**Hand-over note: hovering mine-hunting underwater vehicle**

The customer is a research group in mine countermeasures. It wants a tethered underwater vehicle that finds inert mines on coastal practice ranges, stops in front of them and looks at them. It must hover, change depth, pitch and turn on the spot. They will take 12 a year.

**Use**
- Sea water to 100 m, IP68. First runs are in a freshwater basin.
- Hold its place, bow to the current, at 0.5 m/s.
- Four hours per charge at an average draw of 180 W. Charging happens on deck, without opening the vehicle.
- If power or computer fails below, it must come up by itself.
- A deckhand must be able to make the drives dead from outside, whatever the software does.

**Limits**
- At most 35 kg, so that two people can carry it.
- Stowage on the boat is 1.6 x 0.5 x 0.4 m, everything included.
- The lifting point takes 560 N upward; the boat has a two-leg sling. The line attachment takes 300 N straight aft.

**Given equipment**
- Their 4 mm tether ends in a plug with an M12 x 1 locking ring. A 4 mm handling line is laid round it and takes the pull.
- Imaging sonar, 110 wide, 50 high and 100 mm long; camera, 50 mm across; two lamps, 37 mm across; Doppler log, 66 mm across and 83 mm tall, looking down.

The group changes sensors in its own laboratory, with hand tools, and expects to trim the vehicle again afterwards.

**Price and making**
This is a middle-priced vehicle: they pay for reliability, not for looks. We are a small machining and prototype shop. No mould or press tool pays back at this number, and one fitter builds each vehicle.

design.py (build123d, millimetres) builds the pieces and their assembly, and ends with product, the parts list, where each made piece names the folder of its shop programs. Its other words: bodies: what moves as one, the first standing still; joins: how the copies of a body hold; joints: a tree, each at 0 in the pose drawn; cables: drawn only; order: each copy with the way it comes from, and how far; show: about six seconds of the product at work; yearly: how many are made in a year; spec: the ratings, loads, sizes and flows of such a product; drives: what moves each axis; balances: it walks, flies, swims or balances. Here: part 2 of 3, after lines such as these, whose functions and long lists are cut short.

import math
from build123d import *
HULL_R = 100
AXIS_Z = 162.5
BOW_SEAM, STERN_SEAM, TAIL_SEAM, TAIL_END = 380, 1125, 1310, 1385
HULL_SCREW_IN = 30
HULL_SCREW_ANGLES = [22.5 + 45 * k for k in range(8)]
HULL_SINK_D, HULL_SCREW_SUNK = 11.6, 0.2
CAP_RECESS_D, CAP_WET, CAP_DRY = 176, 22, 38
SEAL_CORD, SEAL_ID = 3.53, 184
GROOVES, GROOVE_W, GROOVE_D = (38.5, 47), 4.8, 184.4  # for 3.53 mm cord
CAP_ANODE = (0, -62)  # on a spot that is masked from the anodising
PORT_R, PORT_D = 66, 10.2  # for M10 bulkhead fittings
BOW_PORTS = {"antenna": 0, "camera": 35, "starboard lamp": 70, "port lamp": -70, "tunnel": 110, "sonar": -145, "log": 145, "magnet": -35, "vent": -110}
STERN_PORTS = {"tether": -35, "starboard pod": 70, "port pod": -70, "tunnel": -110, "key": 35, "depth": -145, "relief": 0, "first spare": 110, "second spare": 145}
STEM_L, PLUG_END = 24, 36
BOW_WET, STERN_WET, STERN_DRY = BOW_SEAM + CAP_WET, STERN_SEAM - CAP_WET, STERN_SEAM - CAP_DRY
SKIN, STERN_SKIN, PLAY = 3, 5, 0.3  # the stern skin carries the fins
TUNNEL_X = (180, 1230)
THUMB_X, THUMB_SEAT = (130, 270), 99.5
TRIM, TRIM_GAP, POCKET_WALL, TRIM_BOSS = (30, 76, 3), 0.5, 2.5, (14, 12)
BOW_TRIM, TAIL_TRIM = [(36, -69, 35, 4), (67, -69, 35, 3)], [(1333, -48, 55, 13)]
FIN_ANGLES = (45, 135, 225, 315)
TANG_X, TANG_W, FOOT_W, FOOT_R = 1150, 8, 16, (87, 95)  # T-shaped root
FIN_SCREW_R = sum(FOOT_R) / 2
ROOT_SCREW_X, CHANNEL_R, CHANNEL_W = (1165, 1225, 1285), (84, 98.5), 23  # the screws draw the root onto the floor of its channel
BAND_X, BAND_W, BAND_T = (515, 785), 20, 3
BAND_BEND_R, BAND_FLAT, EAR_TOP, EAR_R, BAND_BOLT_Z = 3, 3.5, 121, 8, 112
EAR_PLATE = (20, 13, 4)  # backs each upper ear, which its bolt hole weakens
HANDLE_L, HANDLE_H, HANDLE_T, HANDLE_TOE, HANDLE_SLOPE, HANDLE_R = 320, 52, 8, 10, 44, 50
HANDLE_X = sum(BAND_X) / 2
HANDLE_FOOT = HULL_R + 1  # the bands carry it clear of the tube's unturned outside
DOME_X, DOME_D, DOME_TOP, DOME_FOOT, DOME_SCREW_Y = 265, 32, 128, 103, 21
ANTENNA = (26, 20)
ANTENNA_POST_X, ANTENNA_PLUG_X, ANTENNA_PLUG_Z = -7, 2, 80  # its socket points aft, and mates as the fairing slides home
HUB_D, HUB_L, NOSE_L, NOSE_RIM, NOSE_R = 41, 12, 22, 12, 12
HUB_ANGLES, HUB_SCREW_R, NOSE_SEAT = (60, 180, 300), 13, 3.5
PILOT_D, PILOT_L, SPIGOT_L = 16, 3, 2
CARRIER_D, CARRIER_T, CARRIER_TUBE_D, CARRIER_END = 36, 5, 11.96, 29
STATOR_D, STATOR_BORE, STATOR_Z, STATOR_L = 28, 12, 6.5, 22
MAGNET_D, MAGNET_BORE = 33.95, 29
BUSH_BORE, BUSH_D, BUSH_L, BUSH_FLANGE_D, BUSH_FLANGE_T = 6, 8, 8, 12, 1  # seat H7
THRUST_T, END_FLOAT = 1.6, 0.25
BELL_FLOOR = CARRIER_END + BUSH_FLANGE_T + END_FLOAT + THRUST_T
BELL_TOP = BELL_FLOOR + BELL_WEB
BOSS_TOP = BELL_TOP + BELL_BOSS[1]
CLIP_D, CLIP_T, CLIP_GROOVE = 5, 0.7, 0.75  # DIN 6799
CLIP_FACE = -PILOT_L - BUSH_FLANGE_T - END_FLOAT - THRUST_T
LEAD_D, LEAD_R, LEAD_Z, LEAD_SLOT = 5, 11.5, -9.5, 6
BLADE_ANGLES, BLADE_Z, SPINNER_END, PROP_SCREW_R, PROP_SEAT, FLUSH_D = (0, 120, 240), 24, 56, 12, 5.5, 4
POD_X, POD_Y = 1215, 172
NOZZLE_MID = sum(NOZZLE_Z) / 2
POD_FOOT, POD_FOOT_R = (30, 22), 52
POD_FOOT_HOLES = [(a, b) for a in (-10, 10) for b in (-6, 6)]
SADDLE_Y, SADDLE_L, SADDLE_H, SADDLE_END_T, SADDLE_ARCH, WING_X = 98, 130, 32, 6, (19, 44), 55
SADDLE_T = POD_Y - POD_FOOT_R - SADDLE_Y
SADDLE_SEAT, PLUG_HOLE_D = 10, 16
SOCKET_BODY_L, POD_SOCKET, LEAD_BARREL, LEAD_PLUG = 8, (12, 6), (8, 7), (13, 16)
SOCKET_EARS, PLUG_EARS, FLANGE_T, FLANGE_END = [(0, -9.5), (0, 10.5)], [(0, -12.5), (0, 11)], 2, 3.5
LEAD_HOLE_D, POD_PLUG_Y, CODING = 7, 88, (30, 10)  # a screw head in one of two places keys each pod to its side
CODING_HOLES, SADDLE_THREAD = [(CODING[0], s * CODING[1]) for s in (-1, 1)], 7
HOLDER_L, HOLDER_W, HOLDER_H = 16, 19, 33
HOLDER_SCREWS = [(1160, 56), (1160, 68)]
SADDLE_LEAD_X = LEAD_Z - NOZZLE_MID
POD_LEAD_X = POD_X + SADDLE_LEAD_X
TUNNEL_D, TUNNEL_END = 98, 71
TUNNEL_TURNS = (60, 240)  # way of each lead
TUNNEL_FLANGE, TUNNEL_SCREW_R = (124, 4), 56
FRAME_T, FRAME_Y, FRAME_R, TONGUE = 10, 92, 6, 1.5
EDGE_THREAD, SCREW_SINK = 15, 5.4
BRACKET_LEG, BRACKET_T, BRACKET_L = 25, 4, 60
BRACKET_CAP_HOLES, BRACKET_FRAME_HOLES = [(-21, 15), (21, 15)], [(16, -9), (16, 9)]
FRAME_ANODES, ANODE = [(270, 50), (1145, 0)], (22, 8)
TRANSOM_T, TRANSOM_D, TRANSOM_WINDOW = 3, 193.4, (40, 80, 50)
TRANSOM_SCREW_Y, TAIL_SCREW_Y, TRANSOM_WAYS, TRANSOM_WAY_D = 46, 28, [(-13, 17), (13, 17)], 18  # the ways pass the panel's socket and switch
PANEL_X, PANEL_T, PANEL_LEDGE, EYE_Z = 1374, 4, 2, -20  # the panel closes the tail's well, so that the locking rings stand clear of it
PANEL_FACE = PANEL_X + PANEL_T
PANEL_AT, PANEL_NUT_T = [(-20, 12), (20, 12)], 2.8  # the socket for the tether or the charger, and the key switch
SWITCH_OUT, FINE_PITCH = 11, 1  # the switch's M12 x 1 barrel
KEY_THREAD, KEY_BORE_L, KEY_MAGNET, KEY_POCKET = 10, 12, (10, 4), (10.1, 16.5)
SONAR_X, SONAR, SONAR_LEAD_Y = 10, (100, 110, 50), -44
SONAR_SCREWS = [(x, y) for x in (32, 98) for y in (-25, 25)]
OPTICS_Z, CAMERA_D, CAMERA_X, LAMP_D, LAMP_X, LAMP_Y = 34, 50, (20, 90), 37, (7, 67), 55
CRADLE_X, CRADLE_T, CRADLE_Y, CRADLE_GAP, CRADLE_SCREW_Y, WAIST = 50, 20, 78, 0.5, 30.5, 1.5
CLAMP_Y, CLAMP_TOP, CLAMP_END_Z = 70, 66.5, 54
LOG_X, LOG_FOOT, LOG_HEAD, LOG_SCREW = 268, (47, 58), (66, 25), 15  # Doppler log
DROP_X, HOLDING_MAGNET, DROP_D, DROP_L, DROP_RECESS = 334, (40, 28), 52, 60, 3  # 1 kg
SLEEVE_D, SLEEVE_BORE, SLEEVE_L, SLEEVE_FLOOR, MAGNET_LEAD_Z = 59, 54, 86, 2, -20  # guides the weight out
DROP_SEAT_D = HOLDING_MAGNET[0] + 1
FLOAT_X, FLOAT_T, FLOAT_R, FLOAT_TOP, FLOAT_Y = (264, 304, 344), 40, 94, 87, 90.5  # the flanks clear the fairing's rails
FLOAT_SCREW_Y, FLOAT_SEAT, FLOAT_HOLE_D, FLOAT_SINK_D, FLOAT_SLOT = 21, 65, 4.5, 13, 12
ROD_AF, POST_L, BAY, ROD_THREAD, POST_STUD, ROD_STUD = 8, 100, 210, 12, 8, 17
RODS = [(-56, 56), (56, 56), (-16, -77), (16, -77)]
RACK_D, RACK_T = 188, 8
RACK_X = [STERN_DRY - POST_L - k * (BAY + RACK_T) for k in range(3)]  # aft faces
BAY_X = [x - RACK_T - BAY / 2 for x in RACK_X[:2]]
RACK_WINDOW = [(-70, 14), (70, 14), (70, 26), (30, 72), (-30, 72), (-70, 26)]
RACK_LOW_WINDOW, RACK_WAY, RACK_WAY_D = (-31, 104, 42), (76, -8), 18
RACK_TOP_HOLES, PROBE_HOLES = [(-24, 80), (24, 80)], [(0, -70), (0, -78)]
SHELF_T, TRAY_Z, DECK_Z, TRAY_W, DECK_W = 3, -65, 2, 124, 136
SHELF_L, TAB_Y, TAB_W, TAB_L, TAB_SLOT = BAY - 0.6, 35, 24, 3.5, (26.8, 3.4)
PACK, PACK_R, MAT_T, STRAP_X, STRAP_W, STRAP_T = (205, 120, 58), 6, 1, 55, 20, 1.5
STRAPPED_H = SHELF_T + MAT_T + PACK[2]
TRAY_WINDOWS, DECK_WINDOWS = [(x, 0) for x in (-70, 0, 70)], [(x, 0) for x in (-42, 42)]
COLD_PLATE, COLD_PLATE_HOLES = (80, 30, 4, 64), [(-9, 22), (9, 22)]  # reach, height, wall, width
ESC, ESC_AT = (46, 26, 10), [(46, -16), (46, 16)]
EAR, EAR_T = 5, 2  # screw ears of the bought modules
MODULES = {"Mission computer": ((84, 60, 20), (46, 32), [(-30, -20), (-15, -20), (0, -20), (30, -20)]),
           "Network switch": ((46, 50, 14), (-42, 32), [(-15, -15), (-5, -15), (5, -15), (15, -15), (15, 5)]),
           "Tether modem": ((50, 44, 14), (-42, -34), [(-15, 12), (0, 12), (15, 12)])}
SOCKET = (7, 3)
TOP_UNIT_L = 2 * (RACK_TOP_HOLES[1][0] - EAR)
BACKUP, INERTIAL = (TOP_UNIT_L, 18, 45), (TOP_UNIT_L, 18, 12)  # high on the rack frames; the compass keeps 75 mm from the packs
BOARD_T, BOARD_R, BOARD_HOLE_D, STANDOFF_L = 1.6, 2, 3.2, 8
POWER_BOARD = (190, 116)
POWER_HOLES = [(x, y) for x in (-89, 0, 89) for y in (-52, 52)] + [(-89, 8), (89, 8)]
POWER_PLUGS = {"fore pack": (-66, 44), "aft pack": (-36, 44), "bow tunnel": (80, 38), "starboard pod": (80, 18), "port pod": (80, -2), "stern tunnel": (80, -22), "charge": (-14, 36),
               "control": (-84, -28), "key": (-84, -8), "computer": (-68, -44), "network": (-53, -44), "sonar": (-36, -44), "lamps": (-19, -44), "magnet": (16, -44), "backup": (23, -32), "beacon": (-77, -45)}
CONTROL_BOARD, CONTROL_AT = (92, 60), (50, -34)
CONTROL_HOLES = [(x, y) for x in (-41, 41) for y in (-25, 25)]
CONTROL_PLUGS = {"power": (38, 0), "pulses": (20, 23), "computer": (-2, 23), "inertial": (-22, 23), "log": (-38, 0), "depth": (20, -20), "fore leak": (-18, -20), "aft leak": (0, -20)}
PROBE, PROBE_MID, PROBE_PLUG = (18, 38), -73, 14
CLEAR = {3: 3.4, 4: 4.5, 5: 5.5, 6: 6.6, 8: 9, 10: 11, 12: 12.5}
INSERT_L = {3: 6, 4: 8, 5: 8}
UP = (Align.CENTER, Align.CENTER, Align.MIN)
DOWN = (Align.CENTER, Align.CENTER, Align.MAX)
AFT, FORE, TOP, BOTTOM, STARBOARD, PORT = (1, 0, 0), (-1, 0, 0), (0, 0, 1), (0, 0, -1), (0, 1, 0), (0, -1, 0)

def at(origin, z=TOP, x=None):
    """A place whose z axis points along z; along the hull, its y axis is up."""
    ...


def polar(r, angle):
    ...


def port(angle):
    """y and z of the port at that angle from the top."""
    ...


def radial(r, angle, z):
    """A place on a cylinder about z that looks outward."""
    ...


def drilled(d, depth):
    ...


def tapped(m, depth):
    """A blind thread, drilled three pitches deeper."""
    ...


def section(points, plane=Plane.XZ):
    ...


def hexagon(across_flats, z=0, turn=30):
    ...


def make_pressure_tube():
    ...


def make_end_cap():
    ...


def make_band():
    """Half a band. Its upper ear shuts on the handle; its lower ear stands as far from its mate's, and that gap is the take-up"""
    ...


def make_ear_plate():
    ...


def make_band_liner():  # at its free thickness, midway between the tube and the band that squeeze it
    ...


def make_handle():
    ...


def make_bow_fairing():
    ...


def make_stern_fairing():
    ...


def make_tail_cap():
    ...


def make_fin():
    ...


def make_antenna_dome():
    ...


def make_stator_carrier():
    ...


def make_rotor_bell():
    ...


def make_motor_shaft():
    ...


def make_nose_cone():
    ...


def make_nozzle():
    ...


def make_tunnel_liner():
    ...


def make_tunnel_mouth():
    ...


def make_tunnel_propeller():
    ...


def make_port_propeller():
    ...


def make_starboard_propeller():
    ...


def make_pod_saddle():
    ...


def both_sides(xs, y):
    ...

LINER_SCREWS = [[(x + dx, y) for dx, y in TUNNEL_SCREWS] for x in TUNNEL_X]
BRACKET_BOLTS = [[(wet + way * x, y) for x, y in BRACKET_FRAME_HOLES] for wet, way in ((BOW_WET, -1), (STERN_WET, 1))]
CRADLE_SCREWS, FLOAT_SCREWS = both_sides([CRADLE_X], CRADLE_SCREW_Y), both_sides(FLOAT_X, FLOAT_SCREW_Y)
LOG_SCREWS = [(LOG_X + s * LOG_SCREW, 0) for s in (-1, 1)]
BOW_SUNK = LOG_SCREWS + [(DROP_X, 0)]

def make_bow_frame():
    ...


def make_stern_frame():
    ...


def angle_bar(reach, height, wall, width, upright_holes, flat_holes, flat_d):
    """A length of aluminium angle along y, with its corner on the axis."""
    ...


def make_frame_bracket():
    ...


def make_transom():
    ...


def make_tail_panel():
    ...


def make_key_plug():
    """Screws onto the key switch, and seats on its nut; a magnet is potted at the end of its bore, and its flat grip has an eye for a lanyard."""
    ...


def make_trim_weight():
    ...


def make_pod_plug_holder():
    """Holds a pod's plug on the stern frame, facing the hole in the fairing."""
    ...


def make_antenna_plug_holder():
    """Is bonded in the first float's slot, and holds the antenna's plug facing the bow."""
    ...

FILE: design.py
def make_drop_sleeve():
    """Is clamped under the frame by the magnet; the window passes the magnet's lead and lets the air out."""
    with BuildPart() as sleeve:
        Cylinder(SLEEVE_D / 2, SLEEVE_L, align=DOWN)
        with Locations((0, 0, -SLEEVE_FLOOR)):
            drilled(SLEEVE_BORE, SLEEVE_L)
        chamfer(sleeve.edges().group_by(Axis.Z)[0].sort_by(SortBy.RADIUS)[0], 1)
        drilled(CLEAR[5], SLEEVE_FLOOR)
        with Locations((0, -SLEEVE_D / 2, -SLEEVE_FLOOR)):
            Box(PLUG_HOLE_D + 2, 10, HOLDING_MAGNET[1] - 6, align=DOWN, mode=Mode.SUBTRACT)
    return sleeve.part


def optics_outline(corners):
    with BuildSketch() as outline:
        Polygon(*corners, align=None)
        with Locations((0, OPTICS_Z)):
            Circle(CAMERA_D / 2 - WAIST, mode=Mode.SUBTRACT)
            with Locations((LAMP_Y, 0), (-LAMP_Y, 0)):
                Circle(LAMP_D / 2 - WAIST, mode=Mode.SUBTRACT)
    return outline.sketch


def cradle_outline():
    base, top = FRAME_T / 2, OPTICS_Z - CRADLE_GAP
    return optics_outline([(-CRADLE_Y + 12, base), (CRADLE_Y - 12, base), (CRADLE_Y, base + 12), (CRADLE_Y, top), (-CRADLE_Y, top), (-CRADLE_Y, base + 12)])


def clamp_outline():
    base, flat = OPTICS_Z + CRADLE_GAP, CRADLE_SCREW_Y + 15
    return optics_outline([(-CRADLE_Y, base), (CRADLE_Y, base), (CRADLE_Y, base + 9), (CLAMP_Y, CLAMP_END_Z), (flat, CLAMP_TOP), (-flat, CLAMP_TOP), (-CLAMP_Y, CLAMP_END_Z), (-CRADLE_Y, base + 9)])


def optics_mount(outline):
    with BuildPart() as mount:
        extrude(outline, CRADLE_T / 2, both=True)
        with Locations([at((s * CRADLE_SCREW_Y, CLAMP_TOP, 0), STARBOARD) for s in (1, -1)]):
            drilled(CLEAR[4], CLAMP_TOP)
    return mount.part


def make_camera_cradle():
    return optics_mount(cradle_outline())


def make_camera_clamp():
    return optics_mount(clamp_outline())


def make_drop_weight():
    outer, recess = DROP_D / 2, DROP_SEAT_D / 2
    with BuildPart() as weight:
        revolve(section([(0, 0), (recess, 0), (recess, DROP_RECESS - 1), (recess + 1, DROP_RECESS), (outer - 1, DROP_RECESS), (outer, DROP_RECESS - 1),
                         (outer, DROP_RECESS - DROP_L + 1), (outer - 1, DROP_RECESS - DROP_L), (0, DROP_RECESS - DROP_L)]), Axis.Z)
    return weight.part


def float_outline():
    """A float drops on over the leads of camera, lamps and magnet; the antenna's lead and plug lie in its top."""
    with BuildSketch() as outline:
        Circle(FLOAT_R)
        with Locations((0, FRAME_T / 2)):
            Rectangle(2 * FLOAT_Y, FLOAT_TOP - FRAME_T / 2, align=(Align.CENTER, Align.MIN), mode=Mode.INTERSECT)
        with Locations((0, PORT_R + HULL_R / 2)):
            SlotCenterToCenter(HULL_R, PLUG_HOLE_D, rotation=90, mode=Mode.SUBTRACT)
        with Locations([(y, z - HULL_R / 2) for y, z in (port(BOW_PORTS[name]) for name in ("camera", "magnet", "starboard lamp", "port lamp"))]):
            SlotCenterToCenter(HULL_R, FLOAT_SLOT, rotation=90, mode=Mode.SUBTRACT)
    return outline.sketch


def make_float():
    with BuildPart() as block:
        extrude(float_outline(), FLOAT_T / 2, both=True)
        with Locations([at((s * FLOAT_SCREW_Y, FLOAT_TOP, 0), STARBOARD) for s in (1, -1)]):
            drilled(FLOAT_HOLE_D, FLOAT_TOP)
            drilled(FLOAT_SINK_D, FLOAT_TOP - FLOAT_SEAT)
    return block.part


# ======== Rack ========

STUD_RELIEF = (3.8, 1.6)


def hexagon_rod(length, stud):
    with BuildPart() as rod:
        extrude(hexagon(ROD_AF, turn=0), length)
        revolve(section([(0, 0), (0, -stud), (1.9, -stud), (2.5, 0.6 - stud), (2.5, -STUD_RELIEF[1]), (STUD_RELIEF[0] / 2, -STUD_RELIEF[1]), (STUD_RELIEF[0] / 2, 0)]), Axis.Z)
        with Locations((0, 0, length)):
            tapped(5, ROD_THREAD)
    return rod.part


def make_rack_rod():
    return hexagon_rod(BAY, ROD_STUD)


def make_rack_post():
    return hexagon_rod(POST_L, POST_STUD)


TAB_SLOTS = [(s * TAB_Y, z + SHELF_T / 2) for z in (TRAY_Z, DECK_Z) for s in (1, -1)]


def rack_outline():
    with BuildSketch() as window:
        Polygon(*RACK_WINDOW, align=None)
        fillet(window.vertices(), 6)
    with BuildSketch() as outline:
        Circle(RACK_D / 2)
        add(window.sketch, mode=Mode.SUBTRACT)
        with Locations((0, RACK_LOW_WINDOW[0])):
            RectangleRounded(*RACK_LOW_WINDOW[1:], 10, mode=Mode.SUBTRACT)
        with Locations(RACK_WAY, (-RACK_WAY[0], RACK_WAY[1])):
            Circle(RACK_WAY_D / 2, mode=Mode.SUBTRACT)
    return outline.sketch


def make_rack_frame():
    with BuildPart() as plate:
        extrude(rack_outline(), -RACK_T)
        with BuildSketch():
            with Locations(TAB_SLOTS):
                SlotOverall(*TAB_SLOT)
        extrude(amount=-RACK_T, mode=Mode.SUBTRACT)
        with Locations(RODS):
            drilled(CLEAR[5], RACK_T)
        with Locations(RACK_TOP_HOLES + PROBE_HOLES):
            drilled(3, RACK_T)
    return plate.part


def shelf_outline(width, windows, size, notched=False):
    with BuildSketch() as outline:
        RectangleRounded(SHELF_L, width, 3)
        with Locations((0, TAB_Y), (0, -TAB_Y)):
            RectangleRounded(BAY + 2 * TAB_L, TAB_W, 1)
        with Locations(windows):
            RectangleRounded(*size, 6, mode=Mode.SUBTRACT)
        if notched:
            with Locations(both_sides((-STRAP_X, STRAP_X), PACK[1] / 2 + 5)):
                RectangleRounded(STRAP_W + 4, 10, 1, mode=Mode.SUBTRACT)
    return outline.sketch


def ears(length, x=0, y=0):
    """The two screw holes of a bought module."""
    return [(x + s * (length / 2 + EAR), y) for s in (-1, 1)]


MODULE_SCREWS = [hole for size, place, _ in MODULES.values() for hole in ears(size[0], *place)]
CONTROL_STANDOFFS = [(x + CONTROL_AT[0], y + CONTROL_AT[1]) for x, y in CONTROL_HOLES]
ESC_SCREWS = [hole for place in ESC_AT for hole in ears(ESC[0], *place)]


def tray_outline():
    return shelf_outline(TRAY_W, TRAY_WINDOWS, (52, 84), notched=True)


def power_deck_outline():
    return shelf_outline(DECK_W, DECK_WINDOWS, (68, 84))


def control_deck_outline():
    return shelf_outline(DECK_W, [place for size, place, _ in MODULES.values() if size[0] > 40] + [CONTROL_AT], (40, 34))


def shelf(outline, threads=()):
    with BuildPart() as plate:
        extrude(outline, SHELF_T)
        for x, y in threads:
            with Locations((x, y, SHELF_T)):
                drilled(3, SHELF_T)
    return plate.part


def make_battery_tray():
    return shelf(tray_outline())


def mat_outline():
    with BuildSketch() as outline:
        RectangleRounded(*PACK[:2], PACK_R)
    return outline.sketch


def make_pack_mat():
    with BuildPart() as mat:
        extrude(mat_outline(), MAT_T)
    return mat.part


def make_power_deck():
    return shelf(power_deck_outline(), POWER_HOLES)


def make_control_deck():
    return shelf(control_deck_outline(), MODULE_SCREWS + CONTROL_STANDOFFS)


def make_cold_plate():
    return angle_bar(*COLD_PLATE, COLD_PLATE_HOLES, ESC_SCREWS, CLEAR[3])


def bare_board(size, holes):
    with BuildPart() as board:
        with BuildSketch():
            RectangleRounded(*size, BOARD_R)
            with Locations(holes):
                Circle(BOARD_HOLE_D / 2, mode=Mode.SUBTRACT)
        extrude(amount=BOARD_T)
    return board.part


PROBE_SCREWS = [(y, z - PROBE_MID) for y, z in PROBE_HOLES]


def make_power_board():
    return bare_board(POWER_BOARD, POWER_HOLES)


def make_control_board():
    return bare_board(CONTROL_BOARD, CONTROL_HOLES)


def make_leak_probe():
    return bare_board(PROBE, PROBE_SCREWS)


# ======== Bought parts ========

def ring(outer, inner, length):
    with BuildPart() as part:
        with BuildSketch():
            Circle(outer / 2)
            Circle(inner / 2, mode=Mode.SUBTRACT)
        extrude(amount=length)
    return part.part


def make_o_ring(bore, cord):
    with BuildPart() as seal:
        Torus((bore + cord) / 2, cord / 2)
    return seal.part


def make_cap_screw(m, length):
    head, key = {3: (5.5, 2.5), 4: (7, 3), 5: (8.5, 4), 6: (10, 5)}[m]
    with BuildPart() as screw:
        Cylinder(head / 2, m, align=UP)
        Cylinder(m / 2, length, align=DOWN)
        extrude(hexagon(key, m), -0.55 * m, mode=Mode.SUBTRACT)
    return screw.part


def make_hull_screw():
    with BuildPart() as screw:
        Cone(2.5, 5.6, 3.1, align=DOWN)
        Cylinder(2.5, 16, align=DOWN)
        extrude(hexagon(3), -2.2, mode=Mode.SUBTRACT)
    return screw.part


def make_grommet(lead_d, hole_d, groove):
    bore, hole, flange = lead_d / 2, hole_d / 2, hole_d / 2 + 2
    with BuildPart() as grommet:
        revolve(section([(bore, 1.5), (flange, 1.5), (flange, 0), (hole, 0), (hole, -groove), (hole + 0.8, -groove), (hole - 0.5, -groove - 2.5), (bore, -groove - 2.5)]), Axis.Z)
    return grommet.part


def make_stud(length):
    with BuildPart() as stud:
        Cylinder(2.5, length, align=DOWN)
    return stud.part


def make_nut(m, across_flats, height):
    with BuildPart() as nut:
        extrude(hexagon(across_flats), height)
        Cylinder(m / 2, height, align=UP, mode=Mode.SUBTRACT)
    return nut.part


def make_insert(m):
    with BuildPart() as insert:
        Cylinder((m + 1) / 2, INSERT_L[m], align=DOWN)
        drilled(m, INSERT_L[m])
    return insert.part


def make_standoff():
    with BuildPart() as standoff:
        extrude(hexagon(5.5), STANDOFF_L)
        Cylinder(1.5, 4, align=DOWN)
        with Locations((0, 0, STANDOFF_L)):
            drilled(3, 6)
    return standoff.part


def make_thumb_screw():
    with BuildPart() as screw:
        Cylinder(5, 6, align=UP)
        with Locations((0, 0, 6)):
            Cylinder(8, 5, align=UP)
            with PolarLocations(8, 24):
                Box(0.8, 0.8, 5, rotation=(0, 0, 45), align=UP, mode=Mode.SUBTRACT)
        Cylinder(2.5, 20, align=DOWN)
    return screw.part


def make_wing_screw():
    with BuildPart() as screw:
        Cone(5.5, 4.5, 6.5, align=UP)
        with BuildSketch(Plane.XZ):
            for side in (1, -1):
                SlotCenterPoint((side * 5.8, 6.4), (side * 8.7, 8.7), 6.6)
        extrude(amount=1.4, both=True)
        Cylinder(2.5, 25, align=DOWN)
    return screw.part


def make_eye_bolt():
    with BuildPart() as bolt:
        Cylinder(4, 13, align=DOWN)
        revolve(section([(0, 0), (10, 0), (10, 2.7), (2.2, 6), (0, 6)]), Axis.Z)
        with Locations(Location((0, 0, 18.2), (90, 0, 0))):
            Torus(14, 4)
    return bolt.part


def socket(body, barrel):
    """A moulded body on the end of a lead, with its barrel."""
    with BuildPart() as part:
        Cylinder(body[0] / 2, body[1], align=DOWN)
        Cylinder(barrel[0] / 2, barrel[1], align=UP)
    return part.part


def make_panel_socket():
    return socket((PLUG_HOLE_D, SOCKET_BODY_L), (12, PANEL_T + 15))


def make_key_switch():
    return socket((PLUG_HOLE_D, SOCKET_BODY_L), (12, PANEL_T + SWITCH_OUT))


def make_key_magnet():
    with BuildPart() as magnet:
        Cylinder(KEY_MAGNET[0] / 2, KEY_MAGNET[1], align=UP)
    return magnet.part


def connector_flange(width, holes):
    (_, low), (_, high) = holes
    with BuildSketch() as flange:
        with Locations((0, (low + high) / 2)):
            RectangleRounded(width, high - low + 2 * FLANGE_END, FLANGE_END)
        with Locations(holes):
            Circle(CLEAR[3] / 2, mode=Mode.SUBTRACT)
    return flange.sketch


def make_pod_socket():
    with BuildPart() as part:
        add(socket((POD_SOCKET[0] - 0.2, POD_SOCKET[1] - 0.2), (LEAD_BARREL[0], SADDLE_Y - POD_PLUG_Y + LEAD_BARREL[1])))
        extrude(connector_flange(POD_SOCKET[0], SOCKET_EARS), FLANGE_T)
    return part.part


def make_lead_plug():
    with BuildPart() as plug:
        Cylinder(LEAD_PLUG[0] / 2, LEAD_PLUG[1], align=UP)
        chamfer(plug.edges().group_by(Axis.Z)[-1], 1)
        extrude(connector_flange(LEAD_PLUG[0] + 2, PLUG_EARS), FLANGE_T)
        Cylinder(LEAD_BARREL[0] / 2, LEAD_BARREL[1] + 1, align=UP, mode=Mode.SUBTRACT)
        Cone(LEAD_BARREL[0] / 2 + 1.5, LEAD_BARREL[0] / 2, 1.5, align=UP, mode=Mode.SUBTRACT)
    return plug.part


def make_bush():
    with BuildPart() as bush:
        Cylinder(BUSH_FLANGE_D / 2, BUSH_FLANGE_T, align=UP)
        Cylinder(BUSH_D / 2, BUSH_L - BUSH_FLANGE_T, align=DOWN)
        Cylinder(BUSH_BORE / 2, 2 * BUSH_L, mode=Mode.SUBTRACT)
    return bush.part


def make_e_clip():
    with BuildPart() as clip:
        with BuildSketch():
            Circle(5.5)
            Circle(CLIP_D / 2, mode=Mode.SUBTRACT)
            Rectangle(6, 4.1, align=(Align.MIN, Align.CENTER), mode=Mode.SUBTRACT)
        extrude(amount=CLIP_T)
    return clip.part


def make_stator():
    with BuildPart() as stator:
        add(ring(STATOR_D, STATOR_BORE, STATOR_L))
        with Locations((0, 0, STATOR_L / 2)), PolarLocations(STATOR_D / 2, 12, 15):  # slots between the teeth
            Box(1.5, 1.5, STATOR_L - 6, mode=Mode.SUBTRACT)
    return stator.part


def make_magnet_ring():
    with BuildPart() as magnets:
        add(ring(MAGNET_D, MAGNET_BORE, STATOR_L))
        with PolarLocations(MAGNET_BORE / 2, 14):  # gaps between the poles
            Box(2, 1, STATOR_L, align=UP, mode=Mode.SUBTRACT)
    return magnets.part


def bulkhead_fitting(d, height):
    """An M10 stem under a hexagon with a face groove, and a barrel of that size on top."""
    with BuildPart() as fitting:
        extrude(hexagon(18), 6)
        Cylinder(5, STEM_L, align=DOWN)
        Cylinder(d / 2, 6 + height, align=UP)
        extrude(ring(16, 11.8, 1).faces().sort_by(Axis.Z)[0], 1.15, dir=TOP, mode=Mode.SUBTRACT)
    return fitting.part


def make_socket():
    return bulkhead_fitting(12, 9)


def make_vent_plug():
    return bulkhead_fitting(16, 12)


def make_relief_valve():
    return bulkhead_fitting(16, 18)


def make_depth_sensor():
    return bulkhead_fitting(14, 4)


def make_blank_plug():
    return bulkhead_fitting(12, 0.5)


def make_plug():
    with BuildPart() as plug:
        revolve(section([(0, 15), (6, 15), (6, 7), (7.5, 7), (7.5, 20), (5.5, 21), (4, PLUG_END), (0, PLUG_END)]), Axis.Z)
    return plug.part


def make_sonar():
    with BuildPart() as sonar:
        with BuildSketch(Plane.YZ.offset(SONAR_X)):
            with Locations((0, -SONAR[2] / 2)):
                RectangleRounded(SONAR[1], SONAR[2], 10)
        extrude(amount=SONAR[0])
        with Locations(at((SONAR_X + SONAR[0], SONAR_LEAD_Y, -SONAR[2] / 2), AFT)):
            Cylinder(6, 8, align=UP)
        with Locations(SONAR_SCREWS):
            drilled(4, 8)
    return sonar.part


def waist(d):
    """The groove by which the cradle holds a camera or lamp."""
    a, b = CRADLE_X - CRADLE_T / 2 - PLAY, CRADLE_X + CRADLE_T / 2 + PLAY
    return (a, d / 2), (a, d / 2 - WAIST), (b, d / 2 - WAIST), (b, d / 2)


def make_camera():
    with BuildPart() as camera:
        with BuildSketch(Plane.XY):
            with BuildLine():
                Polyline((CAMERA_X[0], CAMERA_D / 2 - 4), (CAMERA_X[0], CAMERA_D / 2), *waist(CAMERA_D), (CAMERA_X[1], CAMERA_D / 2), (CAMERA_X[1], 5), (CAMERA_X[1] + 6, 5), (CAMERA_X[1] + 6, 0), (1, 0))
                TangentArc((1, 0), (CAMERA_X[0], CAMERA_D / 2 - 4), tangent=(0, 1))
            make_face()
        revolve(axis=Axis.X)
    return camera.part


def make_lamp():
    (front, back), r = LAMP_X, LAMP_D / 2
    with BuildPart() as lamp:
        revolve(section([(front + 2, 0), (front + 2, r - 4), (front, r - 3), (front, r), *waist(LAMP_D), (back - 4, r), (back, r - 4), (back, 4), (back + 6, 4), (back + 6, 0)], Plane.XY), Axis.X)
    return lamp.part


def puck(d, height, screws):
    """A round unit that hangs under a frame from M5 screws."""
    with BuildPart() as unit:
        Cylinder(d / 2, height, align=DOWN)
        chamfer(unit.edges().group_by(Axis.Z)[0], 1)
        with Locations(screws):
            drilled(5, 10)
    return unit.part


def make_doppler_log():
    with BuildPart() as log:
        add(puck(*LOG_FOOT, [(x - LOG_X, y) for x, y in LOG_SCREWS]))
        with Locations((0, 0, -LOG_FOOT[1])):
            Cylinder(LOG_HEAD[0] / 2, LOG_HEAD[1], align=DOWN)
        chamfer(log.edges().group_by(Axis.Z)[0], 3)
    return log.part


def make_holding_magnet():
    return puck(*HOLDING_MAGNET, [(0, 0)])


def make_antenna():
    drop = DOME_TOP - SKIN - ANTENNA[1] - ANTENNA_PLUG_Z
    with BuildPart() as antenna:
        Cylinder(ANTENNA[0] / 2, ANTENNA[1], align=DOWN)
        with Locations((ANTENNA_POST_X, 0, 0)):
            Box(LEAD_BARREL[0], LEAD_BARREL[0] + 2, drop + LEAD_BARREL[0] / 2 + 1, align=UP)
        with Locations(at((ANTENNA_POST_X, 0, drop), AFT)):
            Cylinder(LEAD_BARREL[0] / 2, ANTENNA_PLUG_X - ANTENNA_POST_X + LEAD_BARREL[1], align=UP)
    return antenna.part


def make_battery_pack():
    with BuildPart() as pack:
        Box(*PACK, align=UP)
        fillet(pack.edges().filter_by(Axis.Z), PACK_R)
    return pack.part


def make_strap():
    with BuildPart() as strap:
        with BuildSketch():
            RectangleRounded(PACK[1] + 2 * STRAP_T, STRAPPED_H + 2 * STRAP_T, STRAP_T)
            Rectangle(PACK[1], STRAPPED_H, mode=Mode.SUBTRACT)
        extrude(amount=STRAP_W / 2, both=True)
    return strap.part


def make_module(size, sockets=()):
    """A cased electronic unit with a screw ear at each end."""
    with BuildPart() as module:
        Box(*size, align=UP)
        fillet(module.edges().filter_by(Axis.Z), 2)
        with BuildSketch():
            SlotOverall(size[0] + 2 * EAR + 8, 8)
            with Locations(ears(size[0])):
                Circle(CLEAR[3] / 2, mode=Mode.SUBTRACT)
        extrude(amount=EAR_T)
        for x, y in sockets:
            with Locations((x, y, size[2])):
                Box(SOCKET[0], SOCKET[0], SOCKET[1], align=UP)
    return module.part


# ======== Places ========

BOW_CAP, STERN_CAP = at((BOW_SEAM, 0, 0), AFT), at((STERN_SEAM, 0, 0), FORE)
CAPS = (BOW_CAP, STERN_CAP)
LINERS = [Pos(x, 0, 0) * Rot(0, 0, turn) for x, turn in zip(TUNNEL_X, TUNNEL_TURNS)]
PODS = [at((POD_X - NOZZLE_MID, s * POD_Y, 0), AFT, (0, -s, 0)) for s in (-1, 1)]
MOTORS = [liner * Pos(0, 0, -BLADE_Z) for liner in LINERS] + PODS
AXES = ("bow tunnel", "stern tunnel", "port pod", "starboard pod")
SADDLES = [at((POD_X, s * SADDLE_Y, 0), (0, 0, s)) for s in (-1, 1)]
MOUTHS = [Pos(x, 0, 0) * Rot(flip, 0, 0) for x in TUNNEL_X for flip in (0, 180)]
POD_SOCKETS = [saddle * at((SADDLE_LEAD_X, 0, 0), PORT) for saddle in SADDLES]
POD_HOLDERS = [Rot(180, 0, 0), Pos()]
LEAD_PLUGS = [at((POD_LEAD_X, s * POD_PLUG_Y, 0), (0, -s, 0)) for s in (-1, 1)] + [at((DOME_X + ANTENNA_PLUG_X, 0, ANTENNA_PLUG_Z), AFT)]
ANTENNA_FOOT = at((DOME_X, 0, DOME_TOP - SKIN - ANTENNA[1]), BOTTOM)
PANEL = [at((PANEL_FACE, y, z), AFT) for y, z in PANEL_AT]
KEY = PANEL[1] * Pos(0, 0, PANEL_NUT_T)
PLUG_FIXINGS = [plug * at((x, y, 0), BOTTOM) for plug in LEAD_PLUGS for x, y in PLUG_EARS]
HALF_BANDS = [at((x, 0, 0), AFT, side) for x in BAND_X for side in (PORT, STARBOARD)]
BAND_BOLTS = [(x, s * BAND_BOLT_Z) for s in (1, -1) for x in BAND_X]  # the upper two also hold the handle and the ear plates
EAR_FACE = HANDLE_T / 2 + BAND_T
PLATE_FACE = EAR_FACE + EAR_PLATE[2]
EAR_PLATES = [at((x, s * EAR_FACE, BAND_BOLT_Z), (0, s, 0)) for x in BAND_X for s in (-1, 1)]
FINS = [Rot(angle, 0, 0) for angle in FIN_ANGLES]
FIN_ROOTS = [fin * at((x, 0, CHANNEL_R[0]), BOTTOM) for fin in FINS for x in ROOT_SCREW_X]
ANODES = [at((x, y, -FRAME_T / 2), BOTTOM) for x, y in FRAME_ANODES] + [cap * at((*CAP_ANODE, CAP_WET), BOTTOM) for cap in CAPS]
STACKS = [(at((x, 0, seat), BOTTOM), stud, count) for x, seat, stud, count in BOW_TRIM + TAIL_TRIM]
BRACKETS = [at((wet, 0, s * FRAME_T / 2), (0, 0, s), way) for wet, way in ((BOW_WET, FORE), (STERN_WET, AFT)) for s in (1, -1)]
HULL_SCREWS = [cap * radial(HULL_R - HULL_SCREW_SUNK, a, HULL_SCREW_IN) for cap in CAPS for a in HULL_SCREW_ANGLES]
BOW_FITTINGS = [at((BOW_WET, *port(a)), FORE) for a in BOW_PORTS.values()]
STERN_FITTINGS = [at((STERN_WET, *port(a)), AFT) for a in STERN_PORTS.values()]
CAP_SOCKETS = BOW_FITTINGS[:8] + STERN_FITTINGS[:5]
COLD_PLATE_AT = at((STERN_DRY, 0, 0), TOP, FORE)
DECK_TOP = DECK_Z + SHELF_T
BOARD_Z = DECK_TOP + STANDOFF_L
STANDOFFS = [(BAY_X[0] + x, y) for x, y in POWER_HOLES] + [(BAY_X[1] + x, y) for x, y in CONTROL_STANDOFFS]
RACK_FORE = RACK_X[2] - RACK_T
PROBES = [at((RACK_X[0], 0, PROBE_MID), AFT), at((RACK_FORE, 0, PROBE_MID), FORE)]
TOP_UNITS = [at((x - RACK_T, 0, RACK_TOP_HOLES[0][1]), FORE) for x in RACK_X[1:]]
TAIL_FLOOR = TAIL_SEAM + TRANSOM_T
FRAME_TOP = FRAME_T / 2
MAGNET_TOP = -FRAME_TOP - SLEEVE_FLOOR


def placed(piece, places):
    return [Pos(0, 0, AXIS_Z) * place * piece for place in places]


def unit_on_deck(name):
    size, (x, y), sockets = MODULES[name]
    return make_module(size, sockets), [Pos(BAY_X[1] + x, y, DECK_TOP)]


def on_motors(*places):
    return [motor * place for motor in MOTORS for place in places]


if __name__ == "__main__":
    m3x6, m3x8, m3x10, m3x12, m3x16, m3x20, m4x12, m4x16, m5x12 = (make_cap_screw(*size) for size in ((3, 6), (3, 8), (3, 10), (3, 12), (3, 16), (3, 20), (4, 12), (4, 16), (5, 12)))
    insert_m3, plug = make_insert(3), make_plug()
    HERE = [Pos()]
    assembly = Compound(children=[
        *placed(make_pressure_tube(), [BOW_CAP]),  # Pressure tube
        *placed(make_end_cap(), CAPS),  # End cap
        *placed(make_o_ring(SEAL_ID, SEAL_CORD), [cap * Pos(0, 0, z + GROOVE_W / 2) for cap in CAPS for z in GROOVES]),  # Hull seal
        *placed(make_hull_screw(), HULL_SCREWS),  # Hull screw
        *placed(make_socket(), CAP_SOCKETS),  # Socket
        *placed(plug, CAP_SOCKETS + PANEL[:1]),  # Plug
        *placed(make_key_plug(), [KEY]),  # Key plug
        *placed(make_key_magnet(), [KEY * Pos(0, 0, KEY_POCKET[1] - KEY_MAGNET[1])]),  # Key magnet
        *placed(make_vent_plug(), BOW_FITTINGS[8:]),  # Vent plug
        *placed(make_depth_sensor(), STERN_FITTINGS[5:6]),  # Depth sensor
        *placed(make_relief_valve(), STERN_FITTINGS[6:7]),  # Relief valve
        *placed(make_blank_plug(), STERN_FITTINGS[7:]),  # Blank plug
        *placed(make_o_ring(12, 1.5), [f * Pos(0, 0, 0.6) for f in BOW_FITTINGS + STERN_FITTINGS]),  # Port seal
        *placed(make_nut(10, 16, 5), [f * at((0, 0, CAP_WET - CAP_DRY), BOTTOM) for f in BOW_FITTINGS + STERN_FITTINGS]),  # Port nut
        *placed(make_band(), HALF_BANDS),  # Band
        *placed(make_band_liner(), [at((x, 0, 0), AFT) for x in BAND_X]),  # Band liner
        *placed(make_handle(), [at((HANDLE_X, 0, HANDLE_FOOT), PORT)]),  # Handle
        *placed(make_ear_plate(), EAR_PLATES),  # Ear plate
        *placed(make_cap_screw(6, 35), [at((x, -PLATE_FACE, z), PORT) for x, z in BAND_BOLTS[:2]]),  # Handle bolt
        *placed(make_cap_screw(6, 25), [at((x, -EAR_FACE, z), PORT) for x, z in BAND_BOLTS[2:]]),  # Band bolt
        *placed(make_nut(6, 10, 7), [at((x, PLATE_FACE if z > 0 else EAR_FACE, z), STARBOARD) for x, z in BAND_BOLTS]),  # Band nut
        *placed(make_bow_fairing(), HERE),  # Bow fairing
        *placed(make_thumb_screw(), [at((x, s * THUMB_SEAT, 0), (0, s, 0)) for x in THUMB_X for s in (-1, 1)]),  # Thumb screw
        *placed(make_antenna_dome(), [Pos(DOME_X, 0, 0)]),  # Antenna dome
        *placed(make_antenna(), [ANTENNA_FOOT]),  # Antenna
        *placed(insert_m3, [Pos(x, y, DOME_FOOT - 6.5) for x, y in both_sides([DOME_X], DOME_SCREW_Y)]),  # Dome insert
        *placed(m3x12, [Pos(x, y, DOME_FOOT) for x, y in both_sides([DOME_X], DOME_SCREW_Y)]),  # Dome screw
        *placed(make_stern_fairing(), HERE),  # Stern fairing
        *placed(make_fin(), FINS),  # Fin
        *placed(make_insert(4), [fin * at((TAIL_SEAM, 0, FIN_SCREW_R), AFT) for fin in FINS]),  # Fin insert
        *placed(make_insert(4), [root * Pos(0, 0, CHANNEL_R[0] - FOOT_R[0]) for root in FIN_ROOTS]),  # Root insert
        *placed(ring(12, 4.3, 1), FIN_ROOTS),  # Root washer
        *placed(m4x12, [root * Pos(0, 0, 1) for root in FIN_ROOTS]),  # Root screw
        *placed(m4x12, [fin * at((TAIL_FLOOR, 0, FIN_SCREW_R), AFT) for fin in FINS]),  # Fin screw
        *placed(make_transom(), [at((TAIL_SEAM, 0, 0), AFT)]),  # Transom
        *placed(make_cap_screw(5, 16), [at((TAIL_FLOOR, s * TRANSOM_SCREW_Y, 0), AFT) for s in (-1, 1)]),  # Transom screw
        *placed(make_grommet(4, TRANSOM_WAY_D, TRANSOM_T), [at((TAIL_FLOOR, y, z), AFT) for y, z in TRANSOM_WAYS]),  # Transom grommet

        *placed(make_tail_panel(), [at((PANEL_X, 0, 0), AFT)]),  # Tail panel
        *placed(make_eye_bolt(), [at((PANEL_FACE, 0, EYE_Z), AFT)]),  # Eye bolt
        *placed(make_nut(8, 13, 9.2), [at((PANEL_X, 0, EYE_Z), FORE, TOP)]),  # Eye nut
        *placed(make_panel_socket(), [PANEL[0] * Pos(0, 0, -PANEL_T)]),  # Panel socket
        *placed(make_key_switch(), [PANEL[1] * Pos(0, 0, -PANEL_T)]),  # Key switch
        *placed(make_nut(12, 15, PANEL_NUT_T), PANEL),  # Panel nut
        *placed(make_tail_cap(), HERE),  # Tail cap
        *placed(make_cap_screw(5, 80), [at((PANEL_FACE, s * TAIL_SCREW_Y, 0), AFT) for s in (-1, 1)]),  # Tail screw
        *placed(make_insert(5), [seat for seat, _, _ in STACKS]),  # Trim insert
        *placed(make_stud(BOW_TRIM[0][2]), [seat * Pos(0, 0, stud - INSERT_L[5]) for seat, stud, _ in STACKS[:2]]),  # Bow trim stud
        *placed(make_stud(TAIL_TRIM[0][2]), [seat * Pos(0, 0, stud - INSERT_L[5]) for seat, stud, _ in STACKS[2:]]),  # Tail trim stud
        *placed(make_trim_weight(), [seat * Pos(0, 0, k * TRIM[2]) for seat, _, count in STACKS for k in range(count)]),  # Trim weight
        *placed(make_nut(5, 8, 6.2), [seat * Pos(0, 0, count * TRIM[2]) for seat, _, count in STACKS]),  # Trim nut
        *placed(make_bow_frame(), HERE),  # Bow frame
        *placed(make_stern_frame(), HERE),  # Stern frame
        *placed(make_frame_bracket(), BRACKETS),  # Frame bracket
        *placed(m5x12, [b * at((BRACKET_T, y, z), AFT) for b in BRACKETS for y, z in BRACKET_CAP_HOLES]),  # Bracket screw
        *placed(make_cap_screw(5, 25), [Pos(x, y, FRAME_TOP + BRACKET_T) for end in BRACKET_BOLTS for x, y in end]),  # Bracket bolt
        *placed(make_nut(5, 8, 6.2), [at((x, y, -FRAME_TOP - BRACKET_T), BOTTOM) for end in BRACKET_BOLTS for x, y in end]),  # Bracket nut
        *placed(ring(ANODE[0], CLEAR[4], ANODE[1]), ANODES),  # Anode
        *placed(m4x16, [anode * Pos(0, 0, ANODE[1]) for anode in ANODES]),  # Anode screw
        *placed(make_sonar(), [Pos(0, 0, -FRAME_TOP)]),  # Sonar
        *placed(m4x16, [Pos(x, y, FRAME_TOP) for x, y in SONAR_SCREWS]),  # Sonar screw
        *placed(make_camera_cradle(), [at((CRADLE_X, 0, 0), AFT)]),  # Camera cradle
        *placed(make_camera_clamp(), [at((CRADLE_X, 0, 0), AFT)]),  # Camera clamp
        *placed(make_camera(), [Pos(0, 0, OPTICS_Z)]),  # Camera
        *placed(make_lamp(), [Pos(0, s * LAMP_Y, OPTICS_Z) for s in (-1, 1)]),  # Lamp
        *placed(make_cap_screw(4, 70), [Pos(x, y, CLAMP_TOP) for x, y in CRADLE_SCREWS]),  # Cradle screw
        *placed(make_doppler_log(), [Pos(LOG_X, 0, -FRAME_TOP)]),  # Doppler log
        *placed(make_drop_sleeve(), [Pos(DROP_X, 0, -FRAME_TOP)]),  # Drop sleeve
        *placed(make_holding_magnet(), [Pos(DROP_X, 0, MAGNET_TOP)]),  # Holding magnet
        *placed(m5x12, [Pos(x, y, FRAME_TOP - SCREW_SINK) for x, y in BOW_SUNK]),  # Sunk screw
        *placed(make_drop_weight(), [Pos(DROP_X, 0, MAGNET_TOP - HOLDING_MAGNET[1])]),  # Drop weight
        *placed(make_float(), [at((x, 0, 0), AFT) for x in FLOAT_X]),  # Float
        *placed(ring(12, 4.3, 1), [Pos(x, y, FLOAT_SEAT) for x, y in FLOAT_SCREWS]),  # Float washer
        *placed(make_cap_screw(4, 70), [Pos(x, y, FLOAT_SEAT + 1) for x, y in FLOAT_SCREWS]),  # Float screw
        *placed(make_tunnel_liner(), LINERS),  # Tunnel liner
        *placed(m4x12, [Pos(x, y, FRAME_TOP + TUNNEL_FLANGE[1]) for end in LINER_SCREWS for x, y in end]),  # Liner screw
        *placed(make_tunnel_mouth(), MOUTHS),  # Tunnel mouth
        *placed(make_grommet(LEAD_D, PLUG_HOLE_D, 5.2), [liner * radial(TUNNEL_D / 2, 0, LEAD_Z - BLADE_Z) for liner in LINERS]),  # Lead grommet
        *placed(make_nozzle(), PODS),  # Nozzle
        *placed(insert_m3, [pod * radial(POD_FOOT_R, 0, NOZZLE_MID) * Pos(*hole) for pod in PODS for hole in POD_FOOT_HOLES]),  # Pod insert
        *placed(make_pod_saddle(), SADDLES),  # Pod saddle
        *placed(make_pod_socket(), POD_SOCKETS),  # Pod socket
        *placed(m3x8, [place * Pos(x, y, FLANGE_T) for place in POD_SOCKETS for x, y in SOCKET_EARS]),  # Socket screw
        *placed(m3x6, [s * at((x, 0, z), PORT) for s, (x, z) in zip(SADDLES, CODING_HOLES)]),  # Coding screw
        *placed(make_lead_plug(), LEAD_PLUGS),  # Lead plug
        *placed(insert_m3, [place * Pos(0, 0, -FLANGE_T) for place in PLUG_FIXINGS]),  # Plug insert
        *placed(m3x8, PLUG_FIXINGS),  # Plug screw
        *placed(make_pod_plug_holder(), POD_HOLDERS),  # Pod plug holder
        *placed(m4x12, [holder * Pos(x, y, HOLDER_W / 2) for holder in POD_HOLDERS for x, y in HOLDER_SCREWS]),  # Holder screw
        *placed(make_antenna_plug_holder(), HERE),  # Antenna plug holder
        *placed(m3x16, [s * at((x, SADDLE_T - SADDLE_SEAT, z), PORT) for s in SADDLES for x, z in POD_FOOT_HOLES]),  # Pod screw
        *placed(make_wing_screw(), [s * at((x, SADDLE_END_T, 0), STARBOARD, TOP) for s in SADDLES for x in (-WING_X, WING_X)]),  # Wing screw
        *placed(make_stator_carrier(), MOTORS),  # Stator carrier
        *placed(make_stator(), on_motors(Pos(0, 0, STATOR_Z))),  # Stator
        *placed(make_bush(), on_motors(at((0, 0, -PILOT_L), BOTTOM), Pos(0, 0, CARRIER_END))),  # Bush
        *placed(make_nose_cone(), on_motors(Pos(0, 0, -HUB_L) * Rot(180, 0, 0))),  # Nose cone
        *placed(m3x20, on_motors(*[at((*polar(HUB_SCREW_R, a), -HUB_L - NOSE_SEAT), BOTTOM) for a in HUB_ANGLES])),  # Motor screw
        *placed(make_rotor_bell(), MOTORS),  # Rotor bell
        *placed(make_magnet_ring(), on_motors(Pos(0, 0, STATOR_Z))),  # Magnet ring
        *placed(make_motor_shaft(), MOTORS),  # Motor shaft
        *placed(ring(12, 6.4, THRUST_T), on_motors(Pos(0, 0, CLIP_FACE), Pos(0, 0, BELL_FLOOR - THRUST_T))),  # Thrust washer
        *placed(make_e_clip(), on_motors(Pos(0, 0, CLIP_FACE - CLIP_T), Pos(0, 0, BOSS_TOP))),  # Shaft clip
        *placed(make_tunnel_propeller(), MOTORS[:2]),  # Tunnel propeller
        *placed(make_port_propeller(), MOTORS[2:3]),  # Port propeller
        *placed(make_starboard_propeller(), MOTORS[3:]),  # Starboard propeller
        *placed(m3x10, on_motors(*[Pos(*polar(PROP_SCREW_R, a), BELL_TOP + PROP_SEAT) for a in BLADE_ANGLES])),  # Propeller screw
        *placed(make_cold_plate(), [COLD_PLATE_AT]),  # Cold plate
        *placed(m5x12, [COLD_PLATE_AT * at((COLD_PLATE[2], y, z), AFT) for y, z in COLD_PLATE_HOLES]),  # Cold plate screw
        *placed(make_module(ESC), [COLD_PLATE_AT * at((x, y, z), way) for z, way in ((COLD_PLATE[2], TOP), (0, BOTTOM)) for x, y in ESC_AT]),  # Speed controller
        *placed(make_cap_screw(3, 14), [COLD_PLATE_AT * Pos(x, y, COLD_PLATE[2] + EAR_T) for x, y in ESC_SCREWS]),  # Controller bolt
        *placed(make_nut(3, 5.5, 4), [COLD_PLATE_AT * at((x, y, -EAR_T), BOTTOM) for x, y in ESC_SCREWS]),  # Controller nut
        *placed(make_rack_post(), [at((STERN_DRY, y, z), FORE, TOP) for y, z in RODS]),  # Rack post
        *placed(make_rack_frame(), [at((x, 0, 0), AFT) for x in RACK_X]),  # Rack frame
        *placed(make_rack_rod(), [at((x - RACK_T, y, z), FORE, TOP) for x in RACK_X[:2] for y, z in RODS]),  # Rack rod
        *placed(make_cap_screw(5, 16), [at((RACK_FORE, y, z), FORE) for y, z in RODS]),  # Rack screw
        *placed(make_battery_tray(), [Pos(x, 0, TRAY_Z) for x in BAY_X]),  # Battery tray
        *placed(make_pack_mat(), [Pos(x, 0, TRAY_Z + SHELF_T) for x in BAY_X]),  # Pack mat
        *placed(make_battery_pack(), [Pos(x, 0, TRAY_Z + SHELF_T + MAT_T) for x in BAY_X]),  # Battery pack
        *placed(make_strap(), [at((x + s * STRAP_X, 0, TRAY_Z + STRAPPED_H / 2), AFT) for x in BAY_X for s in (-1, 1)]),  # Battery strap
        *placed(make_power_deck(), [Pos(BAY_X[0], 0, DECK_Z)]),  # Power deck
        *placed(make_control_deck(), [Pos(BAY_X[1], 0, DECK_Z)]),  # Control deck
        *placed(make_standoff(), [Pos(x, y, DECK_TOP) for x, y in STANDOFFS]),  # Standoff
        *placed(make_power_board(), [Pos(BAY_X[0], 0, BOARD_Z)]),  # Power board
        *placed(make_control_board(), [Pos(BAY_X[1] + CONTROL_AT[0], CONTROL_AT[1], BOARD_Z)]),  # Control board
        *placed(m3x6, [Pos(x, y, BOARD_Z + BOARD_T) for x, y in STANDOFFS]),  # Board screw
        *placed(*unit_on_deck("Mission computer")),  # Mission computer
        *placed(*unit_on_deck("Network switch")),  # Network switch
        *placed(*unit_on_deck("Tether modem")),  # Tether modem
        *placed(m3x6, [Pos(BAY_X[1] + x, y, DECK_TOP + EAR_T) for x, y in MODULE_SCREWS]),  # Module screw
        *placed(make_module(BACKUP), TOP_UNITS[:1]),  # Backup battery
        *placed(make_module(INERTIAL), TOP_UNITS[1:]),  # Inertial unit
        *placed(make_leak_probe(), PROBES),  # Leak probe
        *placed(m3x8, [unit * Pos(x, y, EAR_T) for unit in TOP_UNITS for x, y in ears(TOP_UNIT_L)]
                + [probe * Pos(x, y, BOARD_T) for probe in PROBES for x, y in PROBE_SCREWS]),  # Frame screw
    ])



def lifted(point):
    return [round(v, 2) for v in Vector(point) + (0, 0, AXIS_Z)]


def heading(way):
    return [round(v, 4) for v in Vector(way).normalized()]


def cable(d, colour, *corners):
    """A lead in straight runs from corner to corner, bent at a little over three diameters."""
    corners = [Vector(corner) for corner in corners]
    runs = [(b - a).normalized() for a, b in zip(corners, corners[1:])]
    points = [(corners[0], runs[0])]
    for corner, before, after in zip(corners[1:], runs, runs[1:]):
        cut = 3.2 * d * math.tan(math.radians(before.get_angle(after)) / 2)
        points += [(corner - before * cut, before), (corner + after * cut, after)]
    points.append((corners[-1], runs[-1]))
    points = points[:1] + [b for a, b in zip(points, points[1:]) if (b[0] - a[0]).length > 0.5]
    return {"d": d, "finish": f"{colour} rubber", "through": [["hull", lifted(point), heading(way)] for point, way in points]}


def pair(d, *corners):
    """A red and a black wire side by side."""
    corners, apart = [Vector(corner) for corner in corners], Vector(0.4, 0.4, 0.4) * d
    ends = [(corners[0] - corners[1]).normalized(), (corners[-1] - corners[-2]).normalized()]
    first, last = (apart - way * apart.dot(way) for way in ends)
    shifts = [first, *[apart] * (len(corners) - 2), last]
    return [cable(d, colour, *[corner + shift * side for corner, shift in zip(corners, shifts)]) for colour, side in (("red", 1), ("black", -1))]


def bow_port(name, x):
    return (x, *port(BOW_PORTS[name]))


def stern_port(name, x):
    return (x, *port(STERN_PORTS[name]))


def power_plug(name):
    return BAY_X[0] + POWER_PLUGS[name][0], POWER_PLUGS[name][1], BOARD_Z + BOARD_T


def control_plug(name):
    return BAY_X[1] + CONTROL_AT[0] + CONTROL_PLUGS[name][0], CONTROL_AT[1] + CONTROL_PLUGS[name][1], BOARD_Z + BOARD_T


def module_plug(name, k):
    size, place, sockets = MODULES[name]
    return BAY_X[1] + place[0] + sockets[k][0], place[1] + sockets[k][1], DECK_TOP + size[2] + SOCKET[1]


def down_to(plug, z):
    """The last two corners of a lead that comes in at height z and drops onto a plug."""
    return (*plug[:2], z), plug


def jumper(d, colour, start, end, z):
    return cable(d, colour, *reversed(down_to(start, z)), *down_to(end, z))


def slack(d, name, loop):
    """From a bow socket round a service loop of (radius, degrees), which lets the bow cap come out 200 mm to be unplugged."""
    (r, sweep), start = loop, BOW_STEM + 4 * d + 2
    count = round(abs(sweep) / 55)
    turns = [(start + 12 * k, *polar(r, BOW_PORTS[name] + sweep * k / count)[::-1]) for k in range(1, count + 1)]
    return bow_port(name, BOW_STEM), bow_port(name, start), *turns


def from_bow(d, colour, name, loop, plug, z, aside=0):
    """A lead from a bow socket along the rack at height z, which may keep aside of the plugs before its own."""
    lane = [(RACK_FORE - 15, plug[1] + aside, z)] + [(plug[0] - 13, plug[1] + aside, z)] * bool(aside)
    return cable(d, colour, *slack(d, name, loop), *lane, *down_to(plug, z))


def port_side(x, y, name):
    """The corners of a lead from x along the port side of the rack, and up onto the control board."""
    plug = control_plug(name)
    return (x, y, WAY_Z), (plug[0], y, WAY_Z), (plug[0], y, 34), *down_to(plug, 34)


def motor_lead(k, reach, *corners):
    inside = [(MOTORS[k] * Pos(r, 0, z)).position for r, z in ((LEAD_R, STATOR_Z), (LEAD_R, LEAD_Z), (reach, LEAD_Z))]
    return cable(LEAD_D, "black", *inside, *corners)


def tail_lead(k, name, loop):
    """From the stern cap through the transom, and round a service loop of (x, side, up) corners in the tail's well, which lets the panel come out 110 mm."""
    s, way, place = 2 * k - 1, TRANSOM_WAYS[k], PANEL_AT[k]
    turns = [(x, side * WELL_LOOP[0], up * WELL_LOOP[1]) for x, side, up in loop]
    return cable(4, "black", stern_port(name, STERN_PLUG), stern_port(name, 1170), (1200, s * 54, 46), (1245, s * 58, 46), (1275, s * 40, 22), (1295, *way), (1328, *way),
                 *turns, (1352, *place), (PANEL_X - SOCKET_BODY_L, *place))


def twisted(phase):
    """The tether or the handling line, laid round each other astern of the tail."""
    path = Spline((1444, 28, 36), (1462, 72, 96), (1484, 106, 158), tangents=((0.35, 0.6, 0.7), (0.3, 0.45, 0.85)))
    frames = [Plane(path @ (k / 18), x_dir=(path % (k / 18)).cross(Vector(TOP)), z_dir=path % (k / 18)) for k in range(19)]
    return [["hull", lifted(frame.from_local_coords(polar(2.1, phase + 60 * k)))] for k, frame in enumerate(frames)]


BOW_STEM, STERN_STEM = BOW_WET + STEM_L, STERN_WET - STEM_L
BOW_PLUG, STERN_PLUG = BOW_WET - PLUG_END, STERN_WET + PLUG_END
SIDE_Y = port(BOW_PORTS["tunnel"])[0]
TUNNEL_REACH = SIDE_Y / math.sin(math.radians(TUNNEL_TURNS[0]))
ESC_X, ESC_Y, ESC_SIDE = STERN_DRY - ESC_AT[1][0], ESC_AT[1][1], ESC_AT[1][1] + ESC[1] / 2
ESC_TOP, ESC_LOW = COLD_PLATE[2] + ESC[2], -ESC[2] / 2
WAY_Y, WAY_Z = RACK_WAY
POD_LEAD_Y, THRUSTER_LEAD, WELL_LOOP = POD_PLUG_Y - LEAD_PLUG[1] - 16, 4.5, (19, 27)
BACKUP_X, INERTIAL_X = RACK_X[1] - RACK_T, RACK_FORE - INERTIAL[2] / 2
PROBE_Z, BACKUP_FOOT = PROBE_MID + PROBE_PLUG, RACK_TOP_HOLES[0][1] - BACKUP[1] / 2
FORE_PACK, AFT_PACK, PACK_LANE, PACK_LEAD_Z = power_plug("fore pack"), power_plug("aft pack"), WAY_Y - 1, -34

tether = {"d": 4, "finish": "yellow rubber", "through": [["hull", lifted((PANEL_FACE + PLUG_END, *PANEL_AT[0])), list(AFT)]] + twisted(45)}
handling_line = {"d": 4, "finish": "white fabric", "through": [["hull", lifted((PANEL_FACE + 36, 0, EYE_Z)), list(AFT)]] + twisted(225)}

wet_cables = [
    tether, handling_line,
    motor_lead(0, TUNNEL_REACH, bow_port("tunnel", 300), bow_port("tunnel", BOW_PLUG)),
    motor_lead(1, TUNNEL_REACH, stern_port("tunnel", 1160), stern_port("tunnel", STERN_PLUG)),
    *[motor_lead(k, POD_Y - SADDLE_Y - POD_SOCKET[1]) for k in (2, 3)],
    *[cable(LEAD_D, "black", (POD_LEAD_X, s * (POD_PLUG_Y - LEAD_PLUG[1]), 0), (POD_LEAD_X, s * POD_LEAD_Y, 0), (POD_LEAD_X - 4, s * POD_LEAD_Y, 42), stern_port(name, 1148), stern_port(name, STERN_PLUG))
      for s, name in ((-1, "port pod"), (1, "starboard pod"))],
    tail_lead(0, "tether", [(1332, 1, 1), (1339, 1, -1), (1345, -1, -1)]),
    tail_lead(1, "key", [(1331, 1, -1), (1335, -1, -1), (1342, -1, 1)]),
    cable(4, "black", (DOME_X + ANTENNA_PLUG_X + LEAD_PLUG[1], 0, ANTENNA_PLUG_Z), (305, 0, ANTENNA_PLUG_Z), bow_port("antenna", 345), bow_port("antenna", BOW_PLUG)),
    cable(5, "black", (CAMERA_X[1] + 6, 0, OPTICS_Z), (110, 0, OPTICS_Z), (135, 58, 50), (205, 58, 54), bow_port("camera", 232), bow_port("camera", BOW_PLUG)),
    *[cable(4, "black", (LAMP_X[1] + 6, s * LAMP_Y, OPTICS_Z), (95, s * LAMP_Y, OPTICS_Z), bow_port(name, 140), bow_port(name, BOW_PLUG)) for s, name in ((1, "starboard lamp"), (-1, "port lamp"))],
    cable(5, "black", (SONAR_X + SONAR[0] + 8, SONAR_LEAD_Y, -30), (128, SONAR_LEAD_Y, -30), (160, -SIDE_Y, -34), (250, -SIDE_Y, -44), bow_port("sonar", 345), bow_port("sonar", BOW_PLUG)),
    cable(4, "black", (LOG_X + 19.3, 13.5, -54), bow_port("log", 322), bow_port("log", BOW_PLUG)),
    cable(4, "black", (DROP_X, -HOLDING_MAGNET[0] / 2, MAGNET_LEAD_Z), (DROP_X, bow_port("magnet", DROP_X)[1], MAGNET_LEAD_Z), bow_port("magnet", DROP_X), bow_port("magnet", BOW_PLUG)),
]
